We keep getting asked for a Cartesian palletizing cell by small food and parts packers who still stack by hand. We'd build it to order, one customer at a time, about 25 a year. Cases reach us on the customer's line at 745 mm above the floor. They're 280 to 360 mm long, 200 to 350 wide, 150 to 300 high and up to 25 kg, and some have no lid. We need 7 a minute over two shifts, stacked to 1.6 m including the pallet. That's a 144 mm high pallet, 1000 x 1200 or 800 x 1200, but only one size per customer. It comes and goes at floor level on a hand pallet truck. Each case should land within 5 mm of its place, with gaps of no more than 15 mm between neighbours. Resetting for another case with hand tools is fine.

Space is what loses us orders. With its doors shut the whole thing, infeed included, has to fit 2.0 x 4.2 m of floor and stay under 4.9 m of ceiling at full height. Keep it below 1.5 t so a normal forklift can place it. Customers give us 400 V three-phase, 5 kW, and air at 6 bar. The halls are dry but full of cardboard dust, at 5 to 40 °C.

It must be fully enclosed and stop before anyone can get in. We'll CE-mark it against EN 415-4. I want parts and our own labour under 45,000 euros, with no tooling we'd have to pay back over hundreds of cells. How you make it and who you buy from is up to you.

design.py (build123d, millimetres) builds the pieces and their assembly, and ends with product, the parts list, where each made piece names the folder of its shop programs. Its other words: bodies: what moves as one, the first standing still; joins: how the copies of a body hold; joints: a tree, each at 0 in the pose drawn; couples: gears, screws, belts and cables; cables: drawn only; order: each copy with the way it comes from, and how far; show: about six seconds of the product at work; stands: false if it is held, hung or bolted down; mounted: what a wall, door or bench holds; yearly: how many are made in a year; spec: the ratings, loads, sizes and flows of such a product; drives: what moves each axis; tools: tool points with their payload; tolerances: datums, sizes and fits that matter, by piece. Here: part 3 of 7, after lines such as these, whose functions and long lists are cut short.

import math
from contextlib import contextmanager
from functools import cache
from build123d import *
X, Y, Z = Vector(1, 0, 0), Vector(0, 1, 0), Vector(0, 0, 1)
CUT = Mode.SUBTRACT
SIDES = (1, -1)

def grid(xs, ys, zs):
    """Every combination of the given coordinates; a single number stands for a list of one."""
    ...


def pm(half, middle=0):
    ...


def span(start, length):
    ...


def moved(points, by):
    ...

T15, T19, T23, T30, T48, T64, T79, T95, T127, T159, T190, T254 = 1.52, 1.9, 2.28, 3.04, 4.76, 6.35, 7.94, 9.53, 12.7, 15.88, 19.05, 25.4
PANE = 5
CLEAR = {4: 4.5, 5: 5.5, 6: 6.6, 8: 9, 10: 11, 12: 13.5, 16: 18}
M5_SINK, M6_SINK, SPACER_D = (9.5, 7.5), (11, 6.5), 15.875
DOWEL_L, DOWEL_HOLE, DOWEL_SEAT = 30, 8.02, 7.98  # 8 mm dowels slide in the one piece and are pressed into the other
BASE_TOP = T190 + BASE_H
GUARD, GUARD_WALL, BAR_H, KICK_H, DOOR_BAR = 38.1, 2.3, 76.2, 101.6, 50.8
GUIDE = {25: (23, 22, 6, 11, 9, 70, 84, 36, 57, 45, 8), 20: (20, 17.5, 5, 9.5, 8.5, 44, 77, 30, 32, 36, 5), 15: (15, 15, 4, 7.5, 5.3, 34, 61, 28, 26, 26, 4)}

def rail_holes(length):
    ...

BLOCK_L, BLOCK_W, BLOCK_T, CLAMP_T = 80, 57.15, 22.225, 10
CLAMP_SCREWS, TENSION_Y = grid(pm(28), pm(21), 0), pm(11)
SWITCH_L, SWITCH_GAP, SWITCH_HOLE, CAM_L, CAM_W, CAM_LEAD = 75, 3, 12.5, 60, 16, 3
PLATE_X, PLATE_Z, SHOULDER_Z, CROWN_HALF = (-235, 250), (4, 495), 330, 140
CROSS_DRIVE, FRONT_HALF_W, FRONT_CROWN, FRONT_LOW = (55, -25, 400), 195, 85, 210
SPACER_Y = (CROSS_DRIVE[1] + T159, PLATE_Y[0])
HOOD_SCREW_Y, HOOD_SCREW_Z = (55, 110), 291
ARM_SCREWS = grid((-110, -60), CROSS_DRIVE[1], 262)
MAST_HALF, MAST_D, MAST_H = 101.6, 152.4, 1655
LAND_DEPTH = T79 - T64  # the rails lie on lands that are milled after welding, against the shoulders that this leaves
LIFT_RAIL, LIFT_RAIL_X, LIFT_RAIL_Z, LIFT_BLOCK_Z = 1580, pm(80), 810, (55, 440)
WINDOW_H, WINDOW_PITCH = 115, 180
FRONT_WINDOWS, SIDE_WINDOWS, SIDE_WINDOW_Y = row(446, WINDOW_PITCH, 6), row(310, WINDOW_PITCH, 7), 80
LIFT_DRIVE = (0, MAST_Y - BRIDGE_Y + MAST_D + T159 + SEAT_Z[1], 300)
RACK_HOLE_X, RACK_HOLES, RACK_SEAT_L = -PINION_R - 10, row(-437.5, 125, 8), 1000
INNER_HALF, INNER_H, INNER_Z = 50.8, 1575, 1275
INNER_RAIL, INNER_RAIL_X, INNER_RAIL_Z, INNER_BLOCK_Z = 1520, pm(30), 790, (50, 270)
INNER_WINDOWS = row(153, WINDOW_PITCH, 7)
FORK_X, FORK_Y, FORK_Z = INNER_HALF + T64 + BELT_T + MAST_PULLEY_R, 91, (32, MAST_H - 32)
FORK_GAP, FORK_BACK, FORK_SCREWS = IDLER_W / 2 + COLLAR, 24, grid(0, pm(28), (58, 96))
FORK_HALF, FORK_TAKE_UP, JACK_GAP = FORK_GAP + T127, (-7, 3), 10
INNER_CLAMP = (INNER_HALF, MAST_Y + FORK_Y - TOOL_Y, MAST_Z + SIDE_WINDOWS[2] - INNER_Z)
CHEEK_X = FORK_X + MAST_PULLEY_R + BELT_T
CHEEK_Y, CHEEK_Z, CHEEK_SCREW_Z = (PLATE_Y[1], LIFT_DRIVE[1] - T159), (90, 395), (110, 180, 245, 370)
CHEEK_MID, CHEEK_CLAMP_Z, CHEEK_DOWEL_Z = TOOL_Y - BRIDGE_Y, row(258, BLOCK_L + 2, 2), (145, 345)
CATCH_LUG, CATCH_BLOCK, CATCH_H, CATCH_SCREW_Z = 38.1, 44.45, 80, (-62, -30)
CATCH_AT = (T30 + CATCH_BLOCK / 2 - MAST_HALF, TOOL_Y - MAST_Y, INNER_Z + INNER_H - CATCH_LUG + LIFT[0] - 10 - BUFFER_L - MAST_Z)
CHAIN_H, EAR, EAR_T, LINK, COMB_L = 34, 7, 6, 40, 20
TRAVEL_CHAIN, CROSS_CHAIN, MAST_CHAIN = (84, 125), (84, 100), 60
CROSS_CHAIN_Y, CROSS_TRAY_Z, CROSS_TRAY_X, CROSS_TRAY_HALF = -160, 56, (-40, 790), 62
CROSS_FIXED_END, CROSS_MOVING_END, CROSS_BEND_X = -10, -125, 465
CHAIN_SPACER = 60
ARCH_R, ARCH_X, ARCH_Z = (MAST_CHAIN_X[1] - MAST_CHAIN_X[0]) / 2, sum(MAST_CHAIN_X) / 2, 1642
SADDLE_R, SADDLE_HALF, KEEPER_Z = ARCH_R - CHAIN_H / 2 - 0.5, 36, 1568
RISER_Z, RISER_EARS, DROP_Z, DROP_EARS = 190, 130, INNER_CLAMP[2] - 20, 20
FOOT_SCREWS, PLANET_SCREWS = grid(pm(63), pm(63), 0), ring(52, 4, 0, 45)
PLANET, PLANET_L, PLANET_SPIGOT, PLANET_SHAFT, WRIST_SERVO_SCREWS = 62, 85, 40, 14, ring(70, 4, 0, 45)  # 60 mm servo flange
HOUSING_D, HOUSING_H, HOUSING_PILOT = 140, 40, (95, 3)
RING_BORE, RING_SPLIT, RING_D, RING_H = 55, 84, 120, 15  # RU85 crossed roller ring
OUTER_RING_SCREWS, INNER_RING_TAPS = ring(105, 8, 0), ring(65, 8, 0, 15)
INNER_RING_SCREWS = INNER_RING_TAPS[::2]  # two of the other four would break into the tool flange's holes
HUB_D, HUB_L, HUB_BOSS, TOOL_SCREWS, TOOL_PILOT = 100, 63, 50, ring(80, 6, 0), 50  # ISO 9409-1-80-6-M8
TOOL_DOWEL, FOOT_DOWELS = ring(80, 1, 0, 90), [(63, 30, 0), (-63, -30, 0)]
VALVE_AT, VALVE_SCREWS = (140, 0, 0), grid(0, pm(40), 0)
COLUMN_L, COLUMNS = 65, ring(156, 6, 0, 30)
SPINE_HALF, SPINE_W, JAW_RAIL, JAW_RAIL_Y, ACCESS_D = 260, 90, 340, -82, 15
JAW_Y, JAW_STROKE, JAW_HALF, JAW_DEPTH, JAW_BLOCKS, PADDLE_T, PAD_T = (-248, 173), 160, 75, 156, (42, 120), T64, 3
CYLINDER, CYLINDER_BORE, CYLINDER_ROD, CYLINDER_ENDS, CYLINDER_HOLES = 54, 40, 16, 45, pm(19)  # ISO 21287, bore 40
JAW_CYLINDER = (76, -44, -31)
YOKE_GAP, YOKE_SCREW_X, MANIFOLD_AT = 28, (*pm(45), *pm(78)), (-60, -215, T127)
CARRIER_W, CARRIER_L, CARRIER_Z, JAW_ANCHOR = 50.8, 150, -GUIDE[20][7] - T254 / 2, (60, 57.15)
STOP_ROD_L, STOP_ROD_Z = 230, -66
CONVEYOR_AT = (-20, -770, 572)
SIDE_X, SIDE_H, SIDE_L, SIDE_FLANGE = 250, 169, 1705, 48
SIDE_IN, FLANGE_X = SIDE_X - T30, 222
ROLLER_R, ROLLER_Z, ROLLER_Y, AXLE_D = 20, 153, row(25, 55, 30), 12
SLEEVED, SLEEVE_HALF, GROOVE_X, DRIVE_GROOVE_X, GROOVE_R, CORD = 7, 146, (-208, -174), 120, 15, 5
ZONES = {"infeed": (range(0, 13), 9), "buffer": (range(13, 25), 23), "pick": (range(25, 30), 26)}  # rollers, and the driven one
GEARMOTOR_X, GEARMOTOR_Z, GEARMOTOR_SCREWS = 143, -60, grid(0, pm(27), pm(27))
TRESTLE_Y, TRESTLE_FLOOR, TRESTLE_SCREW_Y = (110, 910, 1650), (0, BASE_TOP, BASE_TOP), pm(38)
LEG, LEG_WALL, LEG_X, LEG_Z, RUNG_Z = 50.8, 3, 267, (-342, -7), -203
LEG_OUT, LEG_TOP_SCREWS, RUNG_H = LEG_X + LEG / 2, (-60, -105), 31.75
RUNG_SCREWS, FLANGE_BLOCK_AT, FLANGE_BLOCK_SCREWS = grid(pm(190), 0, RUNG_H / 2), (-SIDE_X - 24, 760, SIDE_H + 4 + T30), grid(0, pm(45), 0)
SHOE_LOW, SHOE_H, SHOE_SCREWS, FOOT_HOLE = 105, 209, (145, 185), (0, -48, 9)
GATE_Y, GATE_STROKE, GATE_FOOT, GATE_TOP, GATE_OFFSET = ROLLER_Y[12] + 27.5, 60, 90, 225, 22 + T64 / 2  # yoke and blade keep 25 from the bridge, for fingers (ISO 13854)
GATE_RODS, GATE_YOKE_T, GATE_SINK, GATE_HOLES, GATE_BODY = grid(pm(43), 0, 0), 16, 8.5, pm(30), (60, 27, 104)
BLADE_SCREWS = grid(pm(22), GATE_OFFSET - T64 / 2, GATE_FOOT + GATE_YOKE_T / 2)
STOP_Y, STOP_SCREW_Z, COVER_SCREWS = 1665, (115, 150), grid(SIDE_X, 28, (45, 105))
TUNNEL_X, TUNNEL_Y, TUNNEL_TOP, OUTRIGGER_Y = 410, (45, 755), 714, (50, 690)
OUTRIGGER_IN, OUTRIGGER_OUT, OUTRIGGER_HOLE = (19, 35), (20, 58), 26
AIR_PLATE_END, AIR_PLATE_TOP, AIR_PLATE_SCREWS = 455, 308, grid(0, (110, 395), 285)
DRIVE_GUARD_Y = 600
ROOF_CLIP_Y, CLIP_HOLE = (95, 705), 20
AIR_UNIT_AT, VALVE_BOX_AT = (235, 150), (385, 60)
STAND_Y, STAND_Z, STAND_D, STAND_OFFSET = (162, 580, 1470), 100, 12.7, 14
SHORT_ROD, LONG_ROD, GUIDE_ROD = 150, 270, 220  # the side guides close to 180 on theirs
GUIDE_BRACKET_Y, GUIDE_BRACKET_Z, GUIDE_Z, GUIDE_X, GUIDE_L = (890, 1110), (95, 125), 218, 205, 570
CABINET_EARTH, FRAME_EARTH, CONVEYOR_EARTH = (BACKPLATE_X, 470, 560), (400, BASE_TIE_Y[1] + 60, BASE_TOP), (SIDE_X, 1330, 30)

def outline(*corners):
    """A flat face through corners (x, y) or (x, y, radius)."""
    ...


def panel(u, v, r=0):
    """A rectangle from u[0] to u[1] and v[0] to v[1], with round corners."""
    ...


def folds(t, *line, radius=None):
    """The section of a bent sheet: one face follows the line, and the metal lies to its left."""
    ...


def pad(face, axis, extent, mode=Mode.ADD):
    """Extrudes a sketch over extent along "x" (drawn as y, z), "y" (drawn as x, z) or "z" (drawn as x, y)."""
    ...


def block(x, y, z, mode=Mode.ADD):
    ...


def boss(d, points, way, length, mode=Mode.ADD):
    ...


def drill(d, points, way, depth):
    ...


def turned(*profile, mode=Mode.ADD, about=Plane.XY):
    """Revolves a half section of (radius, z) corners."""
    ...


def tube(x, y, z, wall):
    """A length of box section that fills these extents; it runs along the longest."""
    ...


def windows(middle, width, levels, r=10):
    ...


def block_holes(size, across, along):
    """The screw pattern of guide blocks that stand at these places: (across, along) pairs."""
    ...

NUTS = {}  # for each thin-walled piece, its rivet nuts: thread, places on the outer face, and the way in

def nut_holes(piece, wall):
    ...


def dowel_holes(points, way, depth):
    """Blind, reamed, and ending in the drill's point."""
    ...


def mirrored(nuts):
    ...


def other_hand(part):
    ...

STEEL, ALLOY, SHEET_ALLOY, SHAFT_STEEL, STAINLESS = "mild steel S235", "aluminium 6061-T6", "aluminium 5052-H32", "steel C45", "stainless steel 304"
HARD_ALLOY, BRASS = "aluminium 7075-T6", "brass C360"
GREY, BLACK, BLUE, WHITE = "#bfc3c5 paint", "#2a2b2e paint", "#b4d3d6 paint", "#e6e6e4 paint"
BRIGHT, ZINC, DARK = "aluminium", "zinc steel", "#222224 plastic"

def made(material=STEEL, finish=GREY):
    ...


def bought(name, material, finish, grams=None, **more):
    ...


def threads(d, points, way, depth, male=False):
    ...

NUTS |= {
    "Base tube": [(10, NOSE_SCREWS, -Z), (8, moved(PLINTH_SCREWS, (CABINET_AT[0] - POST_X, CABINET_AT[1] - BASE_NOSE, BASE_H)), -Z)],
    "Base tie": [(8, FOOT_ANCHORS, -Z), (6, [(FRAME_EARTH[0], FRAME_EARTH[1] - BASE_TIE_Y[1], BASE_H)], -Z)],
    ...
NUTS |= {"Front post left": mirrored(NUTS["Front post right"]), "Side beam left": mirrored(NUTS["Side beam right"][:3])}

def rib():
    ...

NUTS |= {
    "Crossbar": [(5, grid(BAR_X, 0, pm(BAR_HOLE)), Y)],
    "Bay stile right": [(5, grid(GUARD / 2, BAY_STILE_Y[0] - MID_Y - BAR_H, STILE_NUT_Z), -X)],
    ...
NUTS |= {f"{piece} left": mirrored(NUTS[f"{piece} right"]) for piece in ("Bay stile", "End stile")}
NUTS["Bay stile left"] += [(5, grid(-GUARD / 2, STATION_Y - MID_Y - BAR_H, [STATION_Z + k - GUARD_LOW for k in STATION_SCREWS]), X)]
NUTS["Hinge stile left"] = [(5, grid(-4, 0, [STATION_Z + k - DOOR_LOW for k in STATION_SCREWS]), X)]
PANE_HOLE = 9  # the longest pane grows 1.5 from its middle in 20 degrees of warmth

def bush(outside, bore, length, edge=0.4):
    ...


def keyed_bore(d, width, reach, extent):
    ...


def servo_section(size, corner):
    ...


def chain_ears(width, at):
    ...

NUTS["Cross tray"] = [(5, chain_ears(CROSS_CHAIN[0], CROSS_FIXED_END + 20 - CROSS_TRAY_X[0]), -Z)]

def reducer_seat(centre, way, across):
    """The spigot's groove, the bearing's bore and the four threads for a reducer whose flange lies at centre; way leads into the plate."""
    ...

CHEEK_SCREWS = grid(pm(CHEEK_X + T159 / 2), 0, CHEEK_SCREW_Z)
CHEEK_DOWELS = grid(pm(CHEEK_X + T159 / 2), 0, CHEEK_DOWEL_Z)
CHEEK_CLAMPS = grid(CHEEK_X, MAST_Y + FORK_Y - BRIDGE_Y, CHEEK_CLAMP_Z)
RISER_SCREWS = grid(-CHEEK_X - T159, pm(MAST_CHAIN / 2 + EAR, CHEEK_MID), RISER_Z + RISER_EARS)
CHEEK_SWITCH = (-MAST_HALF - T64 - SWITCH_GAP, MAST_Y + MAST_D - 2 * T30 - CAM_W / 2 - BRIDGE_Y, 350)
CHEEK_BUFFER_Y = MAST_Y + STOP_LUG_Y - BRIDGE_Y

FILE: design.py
@made(SHEET_ALLOY, GREY)
def make_carriage_hood():
    height, low = PLATE_Z[1] - SHOULDER_Z, HOOD_SCREW_Z - 8 - SHOULDER_Z
    with BuildPart() as p:
        pad(folds(T15, (FRONT_HALF_W, low), (FRONT_HALF_W, 0), (FRONT_CROWN, height), (-FRONT_CROWN, height), (-FRONT_HALF_W, 0), (-FRONT_HALF_W, low), radius=T30), "y", (SPACER_Y[0] + 1, SPACER_Y[1] - 10))
        for side in SIDES:
            drill(CLEAR[5], grid(side * FRONT_HALF_W, HOOD_SCREW_Y, HOOD_SCREW_Z - SHOULDER_Z), X * -side, T15)
    return p.part


def cheek(window_top):
    pad(panel(CHEEK_Y, CHEEK_Z), "x", (0, T159))
    pad(panel(pm(62, CHEEK_MID), (115, window_top), 20), "x", (0, T159), CUT)
    for y, way in zip(CHEEK_Y, (Y, -Y)):
        drill(8, grid(T159 / 2, y, CHEEK_SCREW_Z), way, 24)
        dowel_holes(grid(T159 / 2, y, CHEEK_DOWEL_Z), way, 16)


@made(ALLOY, GREY)
def make_cheek_right():
    with BuildPart() as p:
        cheek(205)
        drill(CLEAR[6], [(0, middle + y, z + x) for _, middle, z in CHEEK_CLAMPS for x, y, _ in CLAMP_SCREWS], X, T159)
    return p.part


@made(ALLOY, GREY)
def make_cheek_left():
    with BuildPart() as p:
        cheek(290)
        drill(5, [(0, y, z) for _, y, z in RISER_SCREWS], X, T159)
        drill(SWITCH_HOLE, [(0, *CHEEK_SWITCH[1:])], X, T159)
        for z, way in zip(CHEEK_Z, (Z, -Z)):
            drill(8, [(T159 / 2, CHEEK_BUFFER_Y, z)], way, 14)
    return p.part


@made(ALLOY, GREY)
def make_lift_plate():
    with BuildPart() as p:
        pad(panel(pm(CHEEK_X + T159 + 4), CHEEK_Z, 6), "y", (-T159, 0))
        pad(panel(pm(85), (118, 195), 20), "y", (-T159, 0), CUT)
        reducer_seat((LIFT_DRIVE[0], 0, LIFT_DRIVE[2]), -Y, X)
        drill(CLEAR[8], CHEEK_SCREWS, -Y, T159)
        drill(DOWEL_SEAT, CHEEK_DOWELS, -Y, T159)
    return p.part


CHAIN_ARM_Z = CROSS_TRAY_Z + CHAIN_H + 2 * CROSS_CHAIN[1]
CHAIN_ARM_SCREWS = moved(chain_ears(CROSS_CHAIN[0], CROSS_MOVING_END + 40), (0, CROSS_CHAIN_Y, CHAIN_ARM_Z + T30))


@made()
def make_chain_arm():
    origin = Vector(CROSS_MOVING_END, CROSS_DRIVE[1], CHAIN_ARM_Z)
    with BuildPart() as p:
        pad(folds(T30, (0, -42), (0, T30), (CROSS_CHAIN_Y - CROSS_TRAY_HALF - origin.Y, T30)), "x", (0, 110))
        drill(CLEAR[6], moved(ARM_SCREWS, -origin), -Y, T30)
        drill(CLEAR[5], moved(CHAIN_ARM_SCREWS, -origin), -Z, T30)
    return p.part


@made(ALLOY, BRIGHT)
def make_chain_spacer():
    return bush(SPACER_D, CLEAR[5], CHAIN_SPACER)


# ================================================================ outer mast
INNER_BLOCK_SCREWS = [(x, -LAND_DEPTH, z) for x, z in block_holes(15, INNER_RAIL_X, INNER_BLOCK_Z)]
FORK_SLOTS = [(FORK_Y + y, end + way * (z + sum(FORK_TAKE_UP) / 2)) for end, way in zip(FORK_Z, SIDES) for _, y, z in FORK_SCREWS]
CATCH_SCREWS = grid(-CATCH_BLOCK / 2, 0, CATCH_SCREW_Z)
MAST_SHOULDER, INNER_SHOULDER = LIFT_RAIL_X[1] - GUIDE[20][0] / 2, INNER_RAIL_X[1] - GUIDE[15][0] / 2
MAST_WHITE = "#d5d8da paint"


def mast_front_blank():
    with BuildPart() as p:
        pad(panel(pm(MAST_HALF), (0, MAST_H)), "y", (-LAND_DEPTH, T64))
        pad(windows(0, 95, FRONT_WINDOWS), "y", (-LAND_DEPTH, T64), CUT)
    return p.part


@made(finish=MAST_WHITE)
def make_mast_front():
    with BuildPart() as p:
        add(mast_front_blank())
        for side in SIDES:
            block((side * MAST_SHOULDER, side * MAST_HALF), (-LAND_DEPTH, 0), (0, MAST_H), CUT)
        drill(5, grid(LIFT_RAIL_X, 0, [LIFT_RAIL_Z + z for z in rail_holes(LIFT_RAIL)]), Y, T64)
        drill(CLEAR[4], INNER_BLOCK_SCREWS, Y, T79)
    return p.part


@made(finish=MAST_WHITE)
def make_mast_shell():
    with BuildPart() as p:
        pad(folds(T30, (MAST_HALF, T64), (MAST_HALF, MAST_D), (-MAST_HALF, MAST_D), (-MAST_HALF, T64)), "z", (0, MAST_H))
        pad(windows(SIDE_WINDOW_Y, 100, SIDE_WINDOWS), "x", (0, MAST_HALF), CUT)
        pad(windows(SIDE_WINDOW_Y, 100, SIDE_WINDOWS[:-1]), "x", (-MAST_HALF, 0), CUT)
        pad(windows(22, 90, FRONT_WINDOWS), "y", (MAST_D - T30, MAST_D), CUT)
        pad([panel((FORK_Y - FORK_HALF - 15, FORK_Y + FORK_HALF + 2), pm(42, z), 4) for z in FORK_Z], "x", (0, MAST_HALF), CUT)
        slot = (FORK_TAKE_UP[1] - FORK_TAKE_UP[0] + CLEAR[6]) / 2
        pad([panel(pm(CLEAR[6] / 2, y), pm(slot, z), CLEAR[6] / 2) for y, z in FORK_SLOTS], "x", (0, MAST_HALF), CUT)
        drill(CLEAR[8], moved(CATCH_SCREWS, CATCH_AT), -X, T30)
    return p.part


@made(finish=MAST_WHITE)
def make_mast_cap():
    with BuildPart() as p:
        pad(panel((-8, 50), (0, MAST_D), 3), "z", (0, T30))
    return p.part


@made(ALLOY, BRIGHT)
def make_catch_block():
    with BuildPart() as p:
        block(pm(CATCH_BLOCK / 2), pm(CATCH_BLOCK / 2), (-CATCH_H, 0))
        drill(8, [(0, 0, 0)], -Z, 14)
        drill(8, CATCH_SCREWS, X, 20)
    return p.part


@made(finish=MAST_WHITE)
def make_rack_seat():
    with BuildPart() as p:
        block(pm(T190 / 2), (0, T159), pm(RACK_SEAT_L / 2))
        drill(6, grid(0, 0, RACK_HOLES), Y, T159)
    return p.part


@made(finish=MAST_WHITE)
def make_stop_lug():
    with BuildPart() as p:
        pad(outline((0, -28), (0, 28), (-62, 24, 8), (-62, -24, 8)), "z", (0, T127))
    return p.part


@made(finish=MAST_WHITE)
def make_stop_rib():
    return rib()


SADDLE_Z = ARCH_Z + 1.6
SADDLE_LEG = 200


@made(finish=MAST_WHITE)
def make_chain_saddle():
    with BuildPart() as p:
        with BuildSketch(Plane.XZ):
            Circle(SADDLE_R)
            Circle(SADDLE_R - T23, mode=CUT)
            add(panel(pm(SADDLE_R), (-SADDLE_R, 0)), mode=CUT)
            add(panel(span(-SADDLE_R, T23), (-SADDLE_LEG, 0)))
            add(panel(span(SADDLE_R - T23, T23), (-20, 0)))
        extrude(amount=SADDLE_HALF, both=True)
    return p.part


@made(finish=MAST_WHITE)
def make_saddle_web():
    r, wall, top, bar = SADDLE_R - T23, -MAST_HALF - ARCH_X, MAST_H - SADDLE_Z, pm(25.4, KEEPER_Z - SADDLE_Z)
    with BuildPart() as p:
        with BuildSketch(Plane.XZ):
            Circle(r)
            add(panel((wall, r), (-r, top)), mode=CUT)
            add(panel((-r, wall), (-r, 0)), mode=CUT)
            add(outline((-r, 0), (-r, bar[1]), (-r + T190, bar[1]), (wall, bar[1] - 10), (wall, 0)))
        extrude(amount=T48 / 2, both=True)
    return p.part


@made(finish=MAST_WHITE)
def make_keeper_bar():
    with BuildPart() as p:
        block((0, T190), pm(SADDLE_HALF), pm(25.4))
        for side in SIDES:
            drill(5, grid(T190 / 2, side * SADDLE_HALF, pm(14)), Y * -side, 12)
    return p.part


@made(finish=WHITE)
def make_chain_keeper():
    out, back = SADDLE_HALF + T23, -CHAIN_H - 9
    with BuildPart() as p:
        pad(folds(T23, (T190, out), (back, out), (back, -out), (T190, -out)), "z", (-128, 26))
        drill(CLEAR[5], grid(T190 / 2, -out, pm(14)), Y, 2 * out)
    return p.part


FORK_FACE, FORK_TIP, FORK_REACH = MAST_HALF - FORK_X, -16, (-20, 38, 110)


@made(ALLOY, BRIGHT)
def make_pulley_fork():
    """Origin in the middle of the idler; the foot runs along +z on the mast's wall."""
    nose, root, tail = FORK_REACH
    with BuildPart() as p:
        block((FORK_FACE, FORK_BACK), pm(FORK_HALF), (nose, tail))
        block((FORK_TIP, FORK_FACE), pm(FORK_HALF), (nose, root))
        pad(panel(pm(FORK_GAP), (nose - 10, root), 8), "x", (FORK_TIP, FORK_BACK), CUT)
        block((FORK_TIP, FORK_FACE), pm(FORK_GAP), (0, root), CUT)
        drill(CLEAR[6], moved(FORK_SCREWS, X * FORK_FACE), X, FORK_BACK - FORK_FACE)
        drill(12.2, [(0, -FORK_HALF, 0)], Y, T127)
        drill(12, [(0, FORK_HALF, 0)], -Y, T127)
    return p.part


# The forks slide in slots and are jacked outward to tension the mast's belt
JACK_Z = FORK_REACH[2] + JACK_GAP
JACK_SCREWS = grid(FORK_FACE + T127 / 2, pm(28), JACK_Z)


@made(finish=ZINC)
def make_fork_nut_plate():
    with BuildPart() as p:
        pad(panel(pm(40), (FORK_SCREWS[0][2] - 11, FORK_SCREWS[1][2] + 11), 3), "x", (-T79, 0))
        drill(6, FORK_SCREWS, -X, T79)
    return p.part


@made(finish=MAST_WHITE)
def make_jack_lug():
    with BuildPart() as p:
        block((0, T127), pm(40), (0, T127))
        drill(6, moved(JACK_SCREWS, (-FORK_FACE, 0, -JACK_Z)), Z, T127)
    return p.part


# ================================================================ inner mast and wrist
INNER_CLAMP_SCREWS = [(0, y, x) for x, y, _ in CLAMP_SCREWS]
DROP_SCREWS = grid(-INNER_HALF, pm(MAST_CHAIN / 2 + EAR), DROP_Z + DROP_EARS)


def inner_front_blank():
    with BuildPart() as p:
        pad(panel(pm(INNER_HALF), (0, INNER_H)), "y", (-LAND_DEPTH, T48))
        pad(windows(0, 22, INNER_WINDOWS, 8), "y", (-LAND_DEPTH, T48), CUT)
    return p.part


@made()
def make_inner_front():
    with BuildPart() as p:
        add(inner_front_blank())
        for side in SIDES:
            block((side * INNER_SHOULDER, side * INNER_HALF), (-LAND_DEPTH, 0), (0, INNER_H), CUT)
        drill(4, grid(INNER_RAIL_X, 0, [INNER_RAIL_Z + z for z in rail_holes(INNER_RAIL)]), Y, T48)
    return p.part


@made()
def make_inner_shell():
    half, front = INNER_HALF, T48 - INNER_HALF
    with BuildPart() as p:
        pad(folds(T23, (half, front), (half, half), (-half, half), (-half, front)), "z", (0, INNER_H))
        pad(windows(0, 55, INNER_WINDOWS, 8), "x", pm(half), CUT)
        drill(CLEAR[6], moved(INNER_CLAMP_SCREWS, INNER_CLAMP), -X, T23)
        drill(CLEAR[5], DROP_SCREWS, X, T23)
        pad([panel(pm(2, y), pm(5, z + WINDOW_PITCH / 2), 2) for y in pm(22) for z in INNER_WINDOWS[2:]], "x", (-half, 0), CUT)  # for cable ties
    return p.part


@made()
def make_catch_lug():
    with BuildPart() as p:
        block((-CATCH_LUG, 0), pm(CATCH_LUG), (-CATCH_LUG, 0))
    return p.part


@made()
def make_belt_pad():
    with BuildPart() as p:
        pad(panel(pm(31), pm(BLOCK_L / 2), 3), "x", (0, T64))
        drill(6, INNER_CLAMP_SCREWS, X, T64)
    return p.part


@made()
def make_mast_foot():
    with BuildPart() as p:
        pad(panel(pm(77), pm(77), 8), "z", (-T127, 0))
        pad(panel(pm(43), pm(43), 8), "z", (-T127, 0), CUT)
        drill(CLEAR[8], FOOT_SCREWS, -Z, T127)
        drill(DOWEL_HOLE, FOOT_DOWELS, -Z, T127)
    return p.part


@made(ALLOY, BRIGHT)
def make_wrist_plate():
    with BuildPart() as p:
        pad(outline((-90, -80, 10), (90, -80, 10), (110, -52, 10), (175, -52, 8), (175, 52, 8), (110, 52, 10), (90, 80, 10), (-90, 80, 10)), "z", (0, T190))
        drill(HOUSING_PILOT[0], [(0, 0, 0)], Z, HOUSING_PILOT[1])
        drill(PLANET_SPIGOT, [(0, 0, 0)], Z, T190)
        drill(CLEAR[5], PLANET_SCREWS, Z, T190)
        drill(5, moved(VALVE_SCREWS, VALVE_AT), Z, T190)
        drill(5, OUTER_RING_SCREWS, Z, T190)
        drill(8, FOOT_SCREWS, Z, T190)
        drill(DOWEL_SEAT, FOOT_DOWELS, Z, T190)
    return p.part


HOUSING_BORE = 88


@made(ALLOY, BRIGHT)
def make_wrist_housing():
    r, seat, pilot, bore = HOUSING_D / 2, RING_D / 2, HOUSING_PILOT[0] / 2 - 0.05, HOUSING_BORE / 2
    top = HOUSING_H + HOUSING_PILOT[1] - 0.5
    with BuildPart() as p:
        turned((seat + 0.5, 0), (r - 1, 0), (r, 1), (r, HOUSING_H), (pilot, HOUSING_H), (pilot, top - 0.5), (pilot - 0.5, top), (bore, top), (bore, RING_H), (seat, RING_H), (seat, 0.5))
        drill(CLEAR[5], OUTER_RING_SCREWS, Z, HOUSING_H)
    return p.part


CROSSED_ROLLER = "crossed roller bearing RU85, sealed"


@bought(CROSSED_ROLLER, "steel", "steel", 640)
def make_wrist_outer_ring():
    with BuildPart() as p:
        turned((RING_SPLIT / 2 + 0.05, 0), (RING_D / 2, 0), (RING_D / 2, RING_H), (RING_SPLIT / 2 + 0.05, RING_H), (RING_SPLIT / 2 + 0.05, 10.5), (RING_SPLIT / 2 + 3.05, 7.5), (RING_SPLIT / 2 + 0.05, 4.5))
        drill(CLEAR[5], OUTER_RING_SCREWS, Z, RING_H)
        drill(9.5, OUTER_RING_SCREWS, Z, 5.4)
    return p.part


@bought(CROSSED_ROLLER, "steel", "steel", 360, threads=threads(5, INNER_RING_TAPS, Z, RING_H))
def make_wrist_inner_ring():
    with BuildPart() as p:
        turned((RING_BORE / 2, 0), (RING_SPLIT / 2, 0), (RING_SPLIT / 2, 4.5), (RING_SPLIT / 2 + 3, 7.5), (RING_SPLIT / 2, 10.5), (RING_SPLIT / 2, RING_H), (RING_BORE / 2, RING_H))
        drill(5, INNER_RING_TAPS, Z, RING_H)
    return p.part


HUB_SINK, HUB_RECESS, HUB_KEYWAY = 8, 6, (5, PLANET_SHAFT / 2 + 2.3)
HUB_PROFILE = [(HUB_D / 2 - 1, -HUB_L), (HUB_D / 2, 1 - HUB_L), (HUB_D / 2, -4), (39, -4), (39, 0), (RING_BORE / 2 - 0.01, 0), (RING_BORE / 2 - 0.01, 12),
               (RING_BORE / 2 - 1, 13), (18, 13), (18, HUB_BOSS - 1), (17, HUB_BOSS)]

@made(HARD_ALLOY, "#151517 paint")
def make_wrist_hub():
    with BuildPart() as p:
        turned((0, -HUB_L), *HUB_PROFILE, (0, HUB_BOSS))
        drill(TOOL_PILOT, [(0, 0, -HUB_L)], Z, HUB_RECESS)
        drill(24, [(0, 0, -HUB_L)], Z, HUB_L + 15)
        keyed_bore(PLANET_SHAFT, *HUB_KEYWAY, (15, HUB_BOSS))
        drill(CLEAR[5], INNER_RING_SCREWS, -Z, HUB_L)
        drill(9.5, moved(INNER_RING_SCREWS, Z * -HUB_L), Z, HUB_SINK)
        drill(8, moved(TOOL_SCREWS, Z * -HUB_L), Z, 20)
        dowel_holes(moved(TOOL_DOWEL, Z * -HUB_L), Z, 12)
    return p.part


PLANETARY = "planetary gearbox size 60, ratio 30"


@bought(PLANETARY, "steel", "blackened steel", 850, threads=threads(5, PLANET_SCREWS, Z, 10) + threads(5, moved(WRIST_SERVO_SCREWS, Z * PLANET_L), -Z, 12))
def make_planetary_housing():
    with BuildPart() as p:
        turned((0, -3), (PLANET_SPIGOT / 2 - 0.01, -3), (PLANET_SPIGOT / 2 - 0.01, 0), (PLANET / 2, 0), (PLANET / 2, PLANET_L - 18), (0, PLANET_L - 18))
        pad(panel(pm(PLANET / 2), pm(PLANET / 2), 5), "z", (PLANET_L - 18, PLANET_L))
        turned((0, -3), (8.55, -3), (8.55, 20), (22, 20), (22, 50), (12.05, 50), (12.05, PLANET_L - 4), (25.02, PLANET_L - 4), (25.02, PLANET_L), (0, PLANET_L), mode=CUT)
        drill(5, PLANET_SCREWS, Z, 10)
        drill(5, moved(WRIST_SERVO_SCREWS, Z * PLANET_L), -Z, 12)
    return p.part


@bought(PLANETARY, "steel", "steel", 200)
def make_planet_carrier():
    with BuildPart() as p:
        turned((0, -38), (PLANET_SHAFT / 2 - 0.5, -38), (PLANET_SHAFT / 2, -37.5), (PLANET_SHAFT / 2, -6), (8.5, -6), (8.5, 20.1), (21, 20.1), (21, 40), (0, 40))
        block((0, PLANET_SHAFT / 2 + 2), pm(HUB_KEYWAY[0] / 2), (-35, -12))
    return p.part


@bought(PLANETARY, "steel", "steel", 80)
def make_sun_shaft():
    with BuildPart() as p:
        turned((0, 40.2), (15, 40.2), (15, 49.9), (12, 49.9), (12, PLANET_L - 5), (0, PLANET_L - 5))
        keyed_bore(PLANET_SHAFT, *HUB_KEYWAY, (PLANET_L - 31, PLANET_L - 5))
    return p.part


WRIST_SERVO, WRIST_SERVO_L = "AC servo motor 400 W, 1.27 Nm, 3000 rpm, safe absolute encoder", 120


@bought(WRIST_SERVO, "steel", "#26272a paint", 1000)
def make_wrist_stator():
    with BuildPart() as p:
        pad(panel(pm(30), pm(30), 4), "z", (-7, 0))
        pad(servo_section(60, 22), "z", (-WRIST_SERVO_L, -7))
        boss(50, [(0, 0, 0)], Z, 3)
        block(pm(14), pm(8), (-WRIST_SERVO_L - 14, -WRIST_SERVO_L))  # power and encoder sockets
        drill(CLEAR[5], WRIST_SERVO_SCREWS, -Z, 7)
        turned((0, 3), (7.55, 3), (7.55, -20), (16, -20), (16, -90), (7.55, -90), (7.55, -105), (0, -105), mode=CUT)
    return p.part


@bought(WRIST_SERVO, "steel", "steel", 300)
def make_wrist_rotor():
    with BuildPart() as p:
        turned((0, 30), (7, 30), (7, 3), (7.5, 3), (7.5, -20.1), (15, -20.1), (15, -89.9), (7.5, -89.9), (7.5, -104), (0, -104))
        block((0, PLANET_SHAFT / 2 + 2), pm(HUB_KEYWAY[0] / 2), (8, 28))
    return p.part


@bought("5/2 solenoid valve 24 V on a sub-base, with pressure switch", "aluminium", BRIGHT, 320)
def make_gripper_valve():
    with BuildPart() as p:
        pad(panel(pm(26), pm(48), 3), "z", (0, 14))
        pad(panel(pm(20), pm(30), 3), "z", (14, 42))
        block(pm(12), (-28, 2), (42, 62))
        boss(13, grid(26, pm(14), 7), X, 14)
        drill(CLEAR[5], VALVE_SCREWS, Z, 14)
    return p.part


# ================================================================ gripper
@made(ALLOY, BRIGHT)
def make_head_plate():
    with BuildPart() as p:
        with BuildSketch():
            Circle(92)
            RectangleRounded(226, 36, 8)
        extrude(amount=T159)
        drill(TOOL_PILOT, [(0, 0, 0)], Z, T159)
        drill(CLEAR[8], TOOL_SCREWS, Z, T159)
        drill(DOWEL_SEAT, TOOL_DOWEL, Z, T159)
        drill(CLEAR[6], COLUMNS, Z, T159)
    return p.part


@made(ALLOY, BRIGHT)
def make_centring_bush():
    """Pressed into the head plate; its nose slides into the flange's recess."""
    tight, nose, top = TOOL_PILOT / 2 + 0.045, TOOL_PILOT / 2 - 0.015, T159 + HUB_RECESS - 1
    with BuildPart() as p:
        turned((20, 0), (tight - 0.5, 0), (tight, 0.5), (tight, T159 - 1), (nose, T159 - 0.5), (nose, top - 0.5), (nose - 0.5, top), (20, top))
    return p.part


def dowel(length):
    with BuildPart() as p:
        turned((0, 0), (3.6, 0), (4, 1), (4, length - 1), (3.6, length), (0, length))
    return p.part


@bought("ISO2338 8x24", "steel", "steel")
def make_tool_dowel():
    return dowel(24)


@bought(f"ISO2338 8x{DOWEL_L}", "steel", "steel")
def make_dowel():
    return dowel(DOWEL_L)


def tapped_rod(d, length, ends):
    with BuildPart() as p:
        turned((0, 0), (d / 2 - 0.5, 0), (d / 2, 0.5), (d / 2, length - 0.5), (d / 2 - 0.5, length), (0, length))
        for z, way in ((0, Z), (length, -Z))[:ends]:
            drill(6, [(0, 0, z)], way, ROD_TAP)
    return p.part


ROD_TAP = 17


@made(ALLOY, BRIGHT)
def make_column():
    return tapped_rod(SPACER_D, COLUMN_L, 2)


YOKE_SCREWS = grid(YOKE_SCREW_X, JAW_CYLINDER[1] - T127 / 2, T127)
JAW_ANCHOR_SCREWS = grid(pm(14), pm(18, -JAW_ANCHOR[0] / 2), 0)
MANIFOLD_SCREWS = moved(grid(0, pm(24), 0), MANIFOLD_AT)


@made(ALLOY, BRIGHT)
def make_spine():
    with BuildPart() as p:
        pad(panel(pm(SPINE_W), pm(SPINE_HALF), 12), "z", (0, T127))
        pad([panel(pm(15, side * 60), pm(28, y), 10) for side in SIDES for y in pm(135)], "z", (0, T127), CUT)
        drill(ACCESS_D, TOOL_SCREWS, Z, T127)  # the flange's screws and their driver pass here
        drill(5, grid(0, [JAW_RAIL_Y + y for y in rail_holes(JAW_RAIL)], 0), Z, T127)
        drill(CLEAR[6], COLUMNS, Z, T127)
        drill(M6_SINK[0], COLUMNS, Z, M6_SINK[1])
        drill(CLEAR[6], YOKE_SCREWS, -Z, T127)
        drill(CLEAR[8], moved(JAW_ANCHOR_SCREWS, Y * JAW_Y[1]), Z, T127)
        drill(5, MANIFOLD_SCREWS, -Z, T127)
    return p.part


ROD_ENDS, YOKE_HALF = grid(pm(JAW_CYLINDER[0]), 0, JAW_CYLINDER[2]), JAW_CYLINDER[0] + CYLINDER / 2 + 2


@made(ALLOY, BRIGHT)
def make_yoke():
    right = [(YOKE_GAP, -57, 1), (YOKE_GAP, 0), (YOKE_HALF, 0), (YOKE_HALF, -62, 5), (50, STOP_ROD_Z - 10, 5)]
    with BuildPart() as p:
        pad(outline(*right, *[(-c[0], *c[1:]) for c in right[::-1]]), "y", (0, T127))
        drill(CYLINDER_ROD + 3, ROD_ENDS, Y, T127)
        drill(CLEAR[6], [s for end in ROD_ENDS for s in moved(grid(CYLINDER_HOLES, 0, CYLINDER_HOLES), end)], Y, T127)
        drill(CLEAR[8], [(0, 0, STOP_ROD_Z)], Y, T127)
        drill(6, grid(YOKE_SCREW_X, T127 / 2, 0), -Z, 14)
    return p.part


CARRIER_SCREWS = [(x, y, -T254 / 2) for x, y in block_holes(20, [0], JAW_BLOCKS)]
PADDLE_SCREWS = grid(pm(12), 0, pm(6.5, CARRIER_Z))


@made(ALLOY, BRIGHT)
def make_jaw_carrier():
    with BuildPart() as p:
        block(pm(CARRIER_W / 2), (0, CARRIER_L), pm(T254 / 2))
        drill(CLEAR[5], CARRIER_SCREWS, Z, T254)
        drill(M5_SINK[0], CARRIER_SCREWS, Z, M5_SINK[1])
        drill(6, moved(PADDLE_SCREWS, Z * -CARRIER_Z), Y, 15)
    return p.part


@made(ALLOY, BRIGHT)
def make_jaw_anchor():
    with BuildPart() as p:
        block(pm(CARRIER_W / 2), (-JAW_ANCHOR[0], 0), (-JAW_ANCHOR[1], 0))
        drill(8, JAW_ANCHOR_SCREWS, -Z, 20)
        drill(6, PADDLE_SCREWS, -Y, 15)
    return p.part


@made("structural steel S355", ZINC)
def make_paddle():
    """The pad's side is y = 0. One piece serves for both jaws."""
    ear = JAW_CYLINDER[0] + 12
    right = [(ear, -20, 6), (ear, -42, 6), (JAW_HALF, -56, 6), (JAW_HALF, -JAW_DEPTH, 6)]
    with BuildPart() as p:
        pad(outline(*right, *[(-c[0], *c[1:]) for c in right[::-1]]), "y", (0, PADDLE_T))
        pad([panel(pm(14, x), (-100, -56), 7) for x in pm(40)], "y", (0, PADDLE_T), CUT)
        drill(CLEAR[6], PADDLE_SCREWS, Y, PADDLE_T)
        drill(CLEAR[8], ROD_ENDS, Y, PADDLE_T)
        drill(8, [(0, 0, STOP_ROD_Z)], Y, PADDLE_T)
    return p.part


@made("rubber NBR", "#8e9092 rubber")
def make_jaw_pad():
    with BuildPart() as p:
        pad(panel(pm(JAW_HALF - 3), (0, 75), 5), "y", (-PAD_T, 0))
    return p.part


@bought(f"threaded rod DIN 976 M8 x {STOP_ROD_L}", "steel", ZINC, threads=threads(8, [(0, 0, 0)], Z, STOP_ROD_L, True))
def make_stop_rod():
    with BuildPart() as p:
        turned((0, 0), (3.4, 0), (4, 0.6), (4, STOP_ROD_L - 0.6), (3.4, STOP_ROD_L), (0, STOP_ROD_L))
    return p.part


CYLINDER_TAPS = grid(CYLINDER_HOLES, CYLINDER_HOLES, 0)


def cylinder(stroke):
    """Nose on z = 0, rod along +z, ports toward +x."""
    length = stroke + CYLINDER_ENDS
    with BuildPart() as p:
        pad(panel(pm(CYLINDER / 2), pm(CYLINDER / 2), 6), "z", (-length, 0))
        boss(11, grid(CYLINDER / 2, 0, (-10, 10 - length)), X, 12)
        drill(CYLINDER_BORE, [(0, 0, -16)], -Z, stroke + 14)
        drill(CYLINDER_ROD + 0.1, [(0, 0, 0)], -Z, 16)
        drill(6, CYLINDER_TAPS, -Z, 14)
    return p.part


def piston(reach):
    with BuildPart() as p:
        turned((0, -30), (CYLINDER_BORE / 2 - 0.05, -30), (CYLINDER_BORE / 2 - 0.05, -16), (CYLINDER_ROD / 2, -16), (CYLINDER_ROD / 2, reach), (0, reach))
        drill(8, [(0, 0, reach)], -Z, 16)
    return p.part


JAW_ACTUATOR, JAW_REACH = f"compact air cylinder ISO 21287, bore 40, stroke {JAW_STROKE}, with two reed switches", JAW_CYLINDER[1] - JAW_Y[0]


@bought(JAW_ACTUATOR, "aluminium", BRIGHT, 800, threads=threads(6, CYLINDER_TAPS, -Z, 14))
def make_jaw_cylinder():
    return cylinder(JAW_STROKE)


@bought(JAW_ACTUATOR, "steel", "chrome", 390, threads=threads(8, [(0, 0, JAW_REACH)], -Z, 16))
def make_jaw_piston():
    return piston(JAW_REACH)


@bought("twin pilot check valve with pressure gauge", "aluminium", BRIGHT, 240)
def make_check_valve():
    with BuildPart() as p:
        pad(panel(pm(22), pm(32), 3), "z", (0, 36))
        boss(12, grid(-22, pm(12), 20), -X, 16)
        boss(30, [(0, -32, 18)], -Y, 16)
        drill(CLEAR[5], grid(0, pm(24), 0), Z, 36)
    return p.part


# ================================================================ conveyor
TRESTLE_SCREWS = [(FLANGE_X, y + k, T30) for y in TRESTLE_Y for k in TRESTLE_SCREW_Y]
GATE_SCREWS = grid(FLANGE_X, [GATE_Y - GATE_OFFSET + y for y in GATE_HOLES], 0)
MOTOR_Y = {zone: ROLLER_Y[driven] for zone, (_, driven) in ZONES.items()}
MOTOR_SCREWS = [(FLANGE_X, y + k, T30) for y in MOTOR_Y.values() for k in pm(25)]
OUTRIGGER_SCREWS = grid(SIDE_X, [y + OUTRIGGER_HOLE for y in OUTRIGGER_Y], OUTRIGGER_IN)
GUIDE_SCREWS = grid(SIDE_X, GUIDE_BRACKET_Y, GUIDE_BRACKET_Z)
STOP_SCREWS = grid(SIDE_X, STOP_Y + 22, STOP_SCREW_Z)
DRIVE_GUARD_SCREWS = grid(pm(10, FLANGE_X), DRIVE_GUARD_Y + 24, 0)
SIDE_NUTS = [(6, OUTRIGGER_SCREWS + GUIDE_SCREWS, -X), (6, GATE_SCREWS, Z)]
NUTS |= {
    "Conveyor side right": [*SIDE_NUTS, (6, [CONVEYOR_EARTH], -X), (6, DRIVE_GUARD_SCREWS, Z)],
    "Conveyor side left": [*mirrored(SIDE_NUTS), (6, moved(FLANGE_BLOCK_SCREWS, FLANGE_BLOCK_AT), -Z)],
    "Rung": [(6, RUNG_SCREWS, -Z)],
    "End cover": [(6, moved(COVER_SCREWS, X * -SIDE_X), -X)],
    "End stop": [(6, [(side * SIDE_IN, y - STOP_Y, z - ROLLER_Z - ROLLER_R) for _, y, z in STOP_SCREWS], X * -side) for side in SIDES],
    "Motor bracket": [(6, grid(FLANGE_X - GEARMOTOR_X, pm(25), 0), -Z)],
    "Trestle top": [(6, grid(pm(FLANGE_X), TRESTLE_SCREW_Y, 0), -Z)],
    "Outrigger right": [(5, grid(TUNNEL_X - SIDE_X, OUTRIGGER_HOLE, OUTRIGGER_OUT), -X)],
    "Roof clip": [(5, [(0, 0, -CLIP_HOLE)], -X), (5, [(-CLIP_HOLE, 0, 0)], -Z)]}
NUTS["Outrigger left"] = mirrored(NUTS["Outrigger right"])


def conveyor_side(*top):
    pad(folds(T30, (SIDE_X - SIDE_FLANGE, 0), (SIDE_X, 0), *top), "y", (0, SIDE_L))
    drill(CLEAR[6], grid(SIDE_X, ROLLER_Y, ROLLER_Z) + grid(SIDE_X, STAND_Y, STAND_Z) + STOP_SCREWS, -X, T30)
    drill(9, grid(SIDE_X, ROLLER_Y[1::2], 122)[:7] + grid(SIDE_X, ROLLER_Y[2::2], 62) + grid(SIDE_X, ROLLER_Y[21::2], 122), -X, T30)  # spare holes for fittings
    pad([panel(pm(CLEAR[6] / 2, y), (50, 76), CLEAR[6] / 2) for y in (168, 381)], "x", (SIDE_IN, SIDE_X), CUT)
    drill(CLEAR[6], TRESTLE_SCREWS, -Z, T30)


@made(finish=BLUE)
def make_conveyor_side_right():
    with BuildPart() as p:
        conveyor_side((SIDE_X, SIDE_H))
        drill(CLEAR[6], MOTOR_SCREWS, -Z, T30)
        drill(CLEAR[6], COVER_SCREWS, -X, T30)
        nut_holes("Conveyor side right", T30)
    return p.part


@made(finish=BLUE)
def make_conveyor_side_left():
    with BuildPart() as p:
        conveyor_side((SIDE_X, SIDE_H + 4), (SIDE_X + 40, SIDE_H + 4))
        mirror(about=Plane.YZ, mode=Mode.REPLACE)
        nut_holes("Conveyor side left", T30)
    return p.part


@made(finish=BLUE)
def make_flange_block():
    with BuildPart() as p:
        block(pm(T254 / 2), pm(65), (0, T190))
        drill(CLEAR[6], FLANGE_BLOCK_SCREWS, Z, T190)
    return p.part


@made(finish=BLUE)
def make_end_cover():
    with BuildPart() as p:
        pad(folds(T30, (-82, 0), (0, 0), (0, 44)), "z", (8, 128))
        nut_holes("End cover", T30)
    return p.part


@made(finish=BLUE)
def make_end_stop():
    with BuildPart() as p:
        pad(folds(T30, (-SIDE_IN, 38), (-SIDE_IN, 0), (SIDE_IN, 0), (SIDE_IN, 38)), "z", (-75, 73))
        pad(panel(pm(118), (8, 90), 6), "y", (0, T30), CUT)
        nut_holes("End stop", T30)
    return p.part


ROLLER, TUBE_HALF = "conveyor roller 40 x 490 with grooves, on ball bearings", SIDE_IN - 5


def roller(grooves):
    """Along z, which is the conveyor's x."""
    skin = [c for g in grooves for c in ((ROLLER_R, g - 4), (GROOVE_R, g - 3), (GROOVE_R, g + 3), (ROLLER_R, g + 4))]
    bore = AXLE_D / 2 + 0.05
    with BuildPart() as p:
        turned((bore, -TUBE_HALF), (ROLLER_R, -TUBE_HALF), *skin, (ROLLER_R, TUBE_HALF), (bore, TUBE_HALF), (bore, TUBE_HALF - 14), (GROOVE_R - 1.5, TUBE_HALF - 14),
               (GROOVE_R - 1.5, 14 - TUBE_HALF), (bore, 14 - TUBE_HALF))
    return p.part


@bought(ROLLER, "steel", "#dcebec paint", 750)
def make_roller():
    return roller(GROOVE_X)


@bought(ROLLER, "steel", "#dcebec paint", 750)
def make_driven_roller():  # third groove
    return roller((*GROOVE_X, DRIVE_GROOVE_X))


@bought(ROLLER, "steel", "steel", 430, threads=threads(6, [(0, 0, -SIDE_IN)], Z, 15) + threads(6, [(0, 0, SIDE_IN)], -Z, 15))
def make_roller_axle():
    half = [(AXLE_D / 2, TUBE_HALF + 0.1), (8, TUBE_HALF + 0.1), (8, SIDE_IN), (3, SIDE_IN), (3, SIDE_IN - 15), (0, SIDE_IN - 15)]
    with BuildPart() as p:
        turned(*half, *[(r, -z) for r, z in half[::-1]])
    return p.part


@bought(ROLLER, "PVC", "#1d1d1e plastic", 70)
def make_roller_sleeve():
    return bush(2 * ROLLER_R + 3, 2 * ROLLER_R, 2 * SLEEVE_HALF)


def round_belt(centres):
    r = GROOVE_R + CORD / 2
    with BuildPart() as p:
        with BuildLine() as path:
            Line((0, r), (centres, r))
            ThreePointArc((centres, r), (centres + r, 0), (centres, -r))
            Line((centres, -r), (0, -r))
            ThreePointArc((0, -r), (-r, 0), (0, r))
        with BuildSketch(Plane((0, r, 0), z_dir=X)):
            Circle(CORD / 2)
        sweep(path=path.wire())
    return p.part


# The round belts are cut 8% short and butt-welded on their rollers; they slip when a roller is held
@bought("round belt 5, polyurethane, welded to length for 55 centres", "TPU", "#d8323c rubber", flexible=True)
def make_roller_belt():
    return round_belt(ROLLER_Y[1] - ROLLER_Y[0])


@bought("round belt 5, polyurethane, welded to length for 210 centres", "TPU", "#d8323c rubber", flexible=True)
def make_motor_belt():
    return round_belt(ROLLER_Z - GEARMOTOR_Z)


GEARMOTOR, GEARMOTOR_SHAFT = "geared motor 400 V 0.12 kW with a size 30 worm stage, 185 rpm", 14


@bought(GEARMOTOR, "aluminium", "#a9a7a4 paint", 4600, threads=threads(6, GEARMOTOR_SCREWS, X, 12))
def make_gearmotor():
    upright = Plane((28, -30, 0))
    with BuildPart() as p:
        pad(panel((-56, 40), pm(40), 6), "x", (0, 55))
        boss(56, [(55, 0, 0)], X, 4)
        turned((0, -40), (20, -40), (22, -58), (36, -66), (42, -92), (42, -205), (52, -205), (52, -272), (44, -290, 8), (0, -290), about=upright)
        with Locations(upright.location * Pos(0, 0, -157)), PolarLocations(45, 16):
            Box(10, 3, 92)  # cooling fins
        block(pm(27, 28), (-92, -65), (-190, -112))  # terminal box
        drill(GEARMOTOR_SHAFT + 0.1, [(0, 0, 0)], X, 52)
        drill(40, [(16, 0, 0)], X, 20.2)
        drill(6, GEARMOTOR_SCREWS, X, 12)
    return p.part


@bought(GEARMOTOR, "steel", "steel", 350)
def make_gearmotor_shaft():
    with BuildPart() as p:
        boss(GEARMOTOR_SHAFT, [(-40, 0, 0)], X, 90)
        boss(39, [(16.1, 0, 0)], X, 20)
        block((-40, -8), (-GEARMOTOR_SHAFT / 2, 1 - GEARMOTOR_SHAFT / 2), pm(7), CUT)
    return p.part


CORD_PULLEY_Z, SET_SCREW_Z = (-16, 8), -10


@made(ALLOY, BRIGHT)
def make_cord_pulley():
    (low, top), bore = CORD_PULLEY_Z, GEARMOTOR_SHAFT / 2 + 0.01
    with BuildPart() as p:
        turned((bore, low), (ROLLER_R - 0.5, low), (ROLLER_R, low + 0.5), (ROLLER_R, -3), (GROOVE_R, -3), (GROOVE_R, 3), (ROLLER_R, 3), (ROLLER_R, top - 0.5), (ROLLER_R - 0.5, top), (bore, top))
        drill(5, [(-ROLLER_R, 0, SET_SCREW_Z)], X, ROLLER_R)
    return p.part


@made(finish=BLUE)
def make_motor_bracket():
    with BuildPart() as p:
        pad(folds(T48, (SIDE_IN - 5 - GEARMOTOR_X, 0), (-T48, 0), (-T48, GEARMOTOR_Z - 42)), "y", pm(42))
        nut_holes("Motor bracket", T48)
        drill(CLEAR[6], moved(GEARMOTOR_SCREWS, Z * GEARMOTOR_Z), -X, T48)
        drill(22, [(0, 0, GEARMOTOR_Z)], -X, T48)
    return p.part


@made(finish=BLUE)
def make_trestle_top():
    cheek_x, half = LEG_OUT + T30, 54
    with BuildPart() as p:
        pad(folds(T30, (cheek_x, -128), (cheek_x, 0), (-cheek_x, 0), (-cheek_x, -128)), "y", pm(half))
        pad(folds(T30, (half + 10, -26), (half + 10, 0), (-half - 10, 0), (-half - 10, -26)), "x", pm(LEG_OUT - 8))
        pad([outline((side * half, -62), (side * half, -128), (side * 18, -128)) for side in SIDES], "x", pm(cheek_x), CUT)
        pad(panel(pm(45), pm(28), 6), "z", (-T30, 0), CUT)
        nut_holes("Trestle top", T30)
        for side in SIDES:
            drill(CLEAR[6], grid(side * cheek_x, 0, LEG_TOP_SCREWS), X * -side, T30)
    return p.part


def shoe_levels(floor):
    return [floor + SHOE_LOW + z - CONVEYOR_AT[2] for z in SHOE_SCREWS]


NUTS["Leg"] = [(6, grid(LEG / 2, 0, [*LEG_TOP_SCREWS, *shoe_levels(0), *shoe_levels(BASE_TOP)]), -X)]


@made(finish=BLUE)
def make_leg():
    with BuildPart() as p:
        tube(pm(LEG / 2), pm(LEG / 2), LEG_Z, LEG_WALL)
        nut_holes("Leg", LEG_WALL)
    return p.part


@made(finish=BLUE)
def make_rung():
    with BuildPart() as p:
        tube(pm(LEG_X - LEG / 2), pm(GUARD / 2), pm(RUNG_H / 2), GUARD_WALL)
        nut_holes("Rung", GUARD_WALL)
    return p.part


SHOE_IN = LEG / 2 + 0.3


@made(finish=BLUE)
def make_leg_shoe():
    out, web = SHOE_IN + T30, LEG / 2 + T30
    with BuildPart() as p:
        pad(folds(T30, (-LEG / 2, -out), (web, -out), (web, out), (-LEG / 2, out)), "z", (0, SHOE_H))
        pad(panel(pm(4.5), (22, 120), 4.5), "x", (0, web), CUT)
        drill(CLEAR[6], grid(web, 0, SHOE_SCREWS), -X, T30)
    return p.part


@made(finish=BLUE)
def make_shoe_nut():
    with BuildPart() as p:
        pad(panel(pm(LEG / 2), pm(SHOE_IN), 4), "z", (0, T159))
        drill(16, [(0, 0, 0)], Z, T159)
    return p.part


STEM_TOP = 130


@bought("levelling foot 125, M16 x 100, with an anchor hole", "stainless steel", "stainless steel", 650, threads=threads(16, [(0, 0, STEM_TOP)], -Z, 90, True))
def make_levelling_foot():
    with BuildPart() as p:
        turned((0, 0), (62.5, 0), (62.5, 9, 4), (28, 17), (21, 40), (8, 42), (8, STEM_TOP), (0, STEM_TOP))
        drill(CLEAR[8], [FOOT_HOLE], -Z, FOOT_HOLE[2])
        drill(20, [FOOT_HOLE], Z, 10)
    return p.part


GATE_ROD_D = 20


@made(finish=BLUE)
def make_gate_bridge():
    with BuildPart() as p:
        pad(panel(pm(SIDE_IN - 5), pm(GATE_HOLES[1] + 10), 4), "z", (-T95, 0))
        drill(CLEAR[6], grid(pm(FLANGE_X), GATE_HOLES, 0) + CYLINDER_TAPS, -Z, T95)
        drill(CYLINDER_ROD + 3, [(0, 0, 0)], -Z, T95)
        drill(GATE_ROD_D + 3, GATE_RODS, -Z, T95)
    return p.part


@made(finish=BLUE)
def make_gate_blade():
    with BuildPart() as p:
        pad(panel(pm(125), (GATE_FOOT - 4, GATE_TOP), 6), "y", (0, T64))
        drill(CLEAR[8], [(x, 0, z) for x, _, z in BLADE_SCREWS], Y, T64)
    return p.part


GATE_ACTUATOR, GATE_REACH = "guided air cylinder, bore 40, stroke 60, with an end lock for the extended rod, two guide rods 20 and a yoke plate", GATE_FOOT + T95


@bought(GATE_ACTUATOR, "aluminium", BRIGHT, 1300, threads=threads(6, CYLINDER_TAPS, -Z, 14))
def make_gate_cylinder():
    half, deep, length = GATE_BODY
    with BuildPart() as p:
        pad(panel(pm(half), pm(deep), 4), "z", (-length, 0))
        boss(11, grid(half, 0, (-10, 10 - length)), X, 12)
        drill(CYLINDER_BORE, [(0, 0, -16)], -Z, GATE_STROKE + 14)
        drill(CYLINDER_ROD + 0.1, [(0, 0, 0)], -Z, 16)
        drill(GATE_ROD_D + 0.1, GATE_RODS, -Z, length)
        drill(6, CYLINDER_TAPS, -Z, 14)
    return p.part


@bought(GATE_ACTUATOR, "steel", "chrome", 200, threads=threads(8, [(0, 0, GATE_REACH)], -Z, 16))
def make_gate_piston():
    return piston(GATE_REACH)


@bought(GATE_ACTUATOR, "steel", "chrome", 320, threads=threads(8, [(0, 0, GATE_REACH)], -Z, 16))
def make_gate_rod():
    with BuildPart() as p:
        boss(GATE_ROD_D, [(0, 0, -55)], Z, GATE_REACH + 55)
        drill(8, [(0, 0, GATE_REACH)], -Z, 16)
    return p.part


@bought(GATE_ACTUATOR, "steel", "steel", 600, threads=threads(8, BLADE_SCREWS, -Y, 16))
def make_gate_yoke():
    with BuildPart() as p:
        pad(panel(pm(GATE_BODY[0] - 1), pm(BLADE_SCREWS[0][1]), 3), "z", span(GATE_FOOT, GATE_YOKE_T))
        drill(CLEAR[8], moved([(0, 0, 0), *GATE_RODS], Z * GATE_FOOT), Z, GATE_YOKE_T)
        drill(14, moved([(0, 0, 0), *GATE_RODS], Z * (GATE_FOOT + GATE_YOKE_T)), -Z, GATE_SINK)
        drill(8, BLADE_SCREWS, -Y, 16)
    return p.part


@made(finish=BLUE)
def make_outrigger_right():
    reach = TUNNEL_X - SIDE_X
    with BuildPart() as p:
        pad(folds(T30, (0, 42), (0, 0), (reach, 0), (reach, 42)), "z", (4, 70))
        pad(outline((0, 44), (12, 44), (reach - 12, 70), (0, 70)), "y", (0, 42), CUT)
        drill(CLEAR[6], grid(0, OUTRIGGER_HOLE, OUTRIGGER_IN), X, T30)
        nut_holes("Outrigger right", T30)
    return p.part


@made(finish=BLUE)
def make_outrigger_left():
    return other_hand(make_outrigger_right())


TUNNEL_SCREWS = grid(0, [y + OUTRIGGER_HOLE for y in OUTRIGGER_Y], OUTRIGGER_OUT)
CLIP_SCREWS = grid(0, ROOF_CLIP_Y, TUNNEL_TOP - CLIP_HOLE)
AIR_UNIT_SCREWS, VALVE_BOX_SCREWS = grid(0, pm(60), 28), grid(0, pm(52), 0)
NUTS["Air plate"] = [(5, moved(AIR_PLATE_SCREWS + moved(AIR_UNIT_SCREWS, (0, *AIR_UNIT_AT)) + moved(VALVE_BOX_SCREWS, (0, *VALVE_BOX_AT)), X * T23), -X)]


@made(finish=BLUE)
def make_air_plate():
    with BuildPart() as p:
        pad(folds(T23, (T23, 4), (T23, AIR_PLATE_TOP), (-24, AIR_PLATE_TOP)), "y", (OUTRIGGER_Y[0], AIR_PLATE_END))
        drill(CLEAR[5], TUNNEL_SCREWS[:2], X, T23)
        nut_holes("Air plate", T23)
    return p.part


@made(finish=BLUE)
def make_pane_packer():
    with BuildPart() as p:
        pad(panel(span(OUTRIGGER_Y[1] + 10, 32), (8, 70), 3), "x", (0, T23))
        drill(CLEAR[5], TUNNEL_SCREWS[2:], X, T23)
    return p.part


@made(finish=BLUE)
def make_drive_guard():
    with BuildPart() as p:
        pad(folds(T23, (40, 0), (0, 0), (0, -120)), "x", (160, 342))
        drill(CLEAR[6], moved(DRIVE_GUARD_SCREWS, Y * -DRIVE_GUARD_Y), -Z, T23)
    return p.part


@made("PC", "clear")
def make_tunnel_pane_left():
    with BuildPart() as p:
        pad(panel(TUNNEL_Y, (4, TUNNEL_TOP), 6), "x", (0, PANE))
        drill(PANE_HOLE, TUNNEL_SCREWS + CLIP_SCREWS, X, PANE)
        drill(STAND_D + 4, [(0, STAND_Y[0], STAND_Z)], X, PANE)
    return p.part


@made("PC", "clear")
def make_tunnel_pane_right():
    (front, rear), step, lap = TUNNEL_Y, AIR_PLATE_END + 5, AIR_PLATE_TOP - 42
    with BuildPart() as p:
        pad(outline(*[(y, z, 6) for y, z in ((front, lap), (step, lap), (step, 4), (rear, 4), (rear, TUNNEL_TOP), (front, TUNNEL_TOP))]), "x", (0, PANE))
        drill(PANE_HOLE, AIR_PLATE_SCREWS + TUNNEL_SCREWS[2:] + CLIP_SCREWS, X, PANE)
        drill(STAND_D + 4, [(0, STAND_Y[1], STAND_Z)], X, PANE)
    return p.part


TUNNEL_WALLS = (-TUNNEL_X, TUNNEL_X + T23)
ROOF_SCREWS = grid((TUNNEL_WALLS[0] + CLIP_HOLE, TUNNEL_WALLS[1] - CLIP_HOLE), ROOF_CLIP_Y, 0)


@made("PC", "clear")
def make_tunnel_roof():
    with BuildPart() as p:
        pad(panel((TUNNEL_WALLS[0] - PANE, TUNNEL_WALLS[1] + PANE), TUNNEL_Y, 6), "z", (0, PANE))
        drill(PANE_HOLE, ROOF_SCREWS, Z, PANE)
    return p.part


@made(STAINLESS, "stainless steel")
def make_roof_clip():
    with BuildPart() as p:
        pad(folds(T23, (0, -30), (0, 0), (-30, 0)), "y", pm(12))
        nut_holes("Roof clip", T23)
    return p.part


AIR_UNIT = "filter-regulator with shut-off and soft-start dump valve, G1/2, 24 V"


@bought(AIR_UNIT, "aluminium", "#a8aaac paint", 900)
def make_air_unit():
    with BuildPart() as p:
        pad(panel(pm(72), (-4, 40), 4), "x", (0, 5))
        pad(panel((5, 58), pm(50), 5), "z", (-26, 26))
        turned((0, -135), (5, -135), (5, -122), (19, -116), (22, -26), (0, -26), about=Plane((32, -24, 0)))
        boss(26, [(32, -50, 0)], -Y, 22)  # G1/2 inlet
        boss(14, [(32, 50, 0)], Y, 18)
        drill(CLEAR[5], AIR_UNIT_SCREWS, X, 5)
    return p.part


@bought(AIR_UNIT, "PA6", DARK, 40)
def make_air_knob():
    with BuildPart() as p:
        turned((0, 0), (22, 0), (22, 18), (15, 24), (15, 58, 4), (0, 58))
    return p.part


@bought(AIR_UNIT, "ABS", DARK, 50)
def make_air_gauge():
    with BuildPart() as p:
        turned((0, 0), (8, 0), (8, 4), (21, 4), (21, 26, 3), (0, 26))
    return p.part


@bought("conveyor junction box with gate valve 5/2, 24 V", "aluminium", "#c9c6c3 paint", 900)
def make_valve_box():
    with BuildPart() as p:
        pad(panel(pm(62), pm(18), 3), "x", (0, 4))
        pad(panel(pm(42), pm(52), 8), "x", (4, 62))
        drill(CLEAR[5], VALVE_BOX_SCREWS, X, 4)
    return p.part


@made(STAINLESS, "stainless steel")
def make_short_rod():
    return tapped_rod(STAND_D, SHORT_ROD, 1)


@made(STAINLESS, "stainless steel")
def make_long_rod():
    return tapped_rod(STAND_D, LONG_ROD, 1)
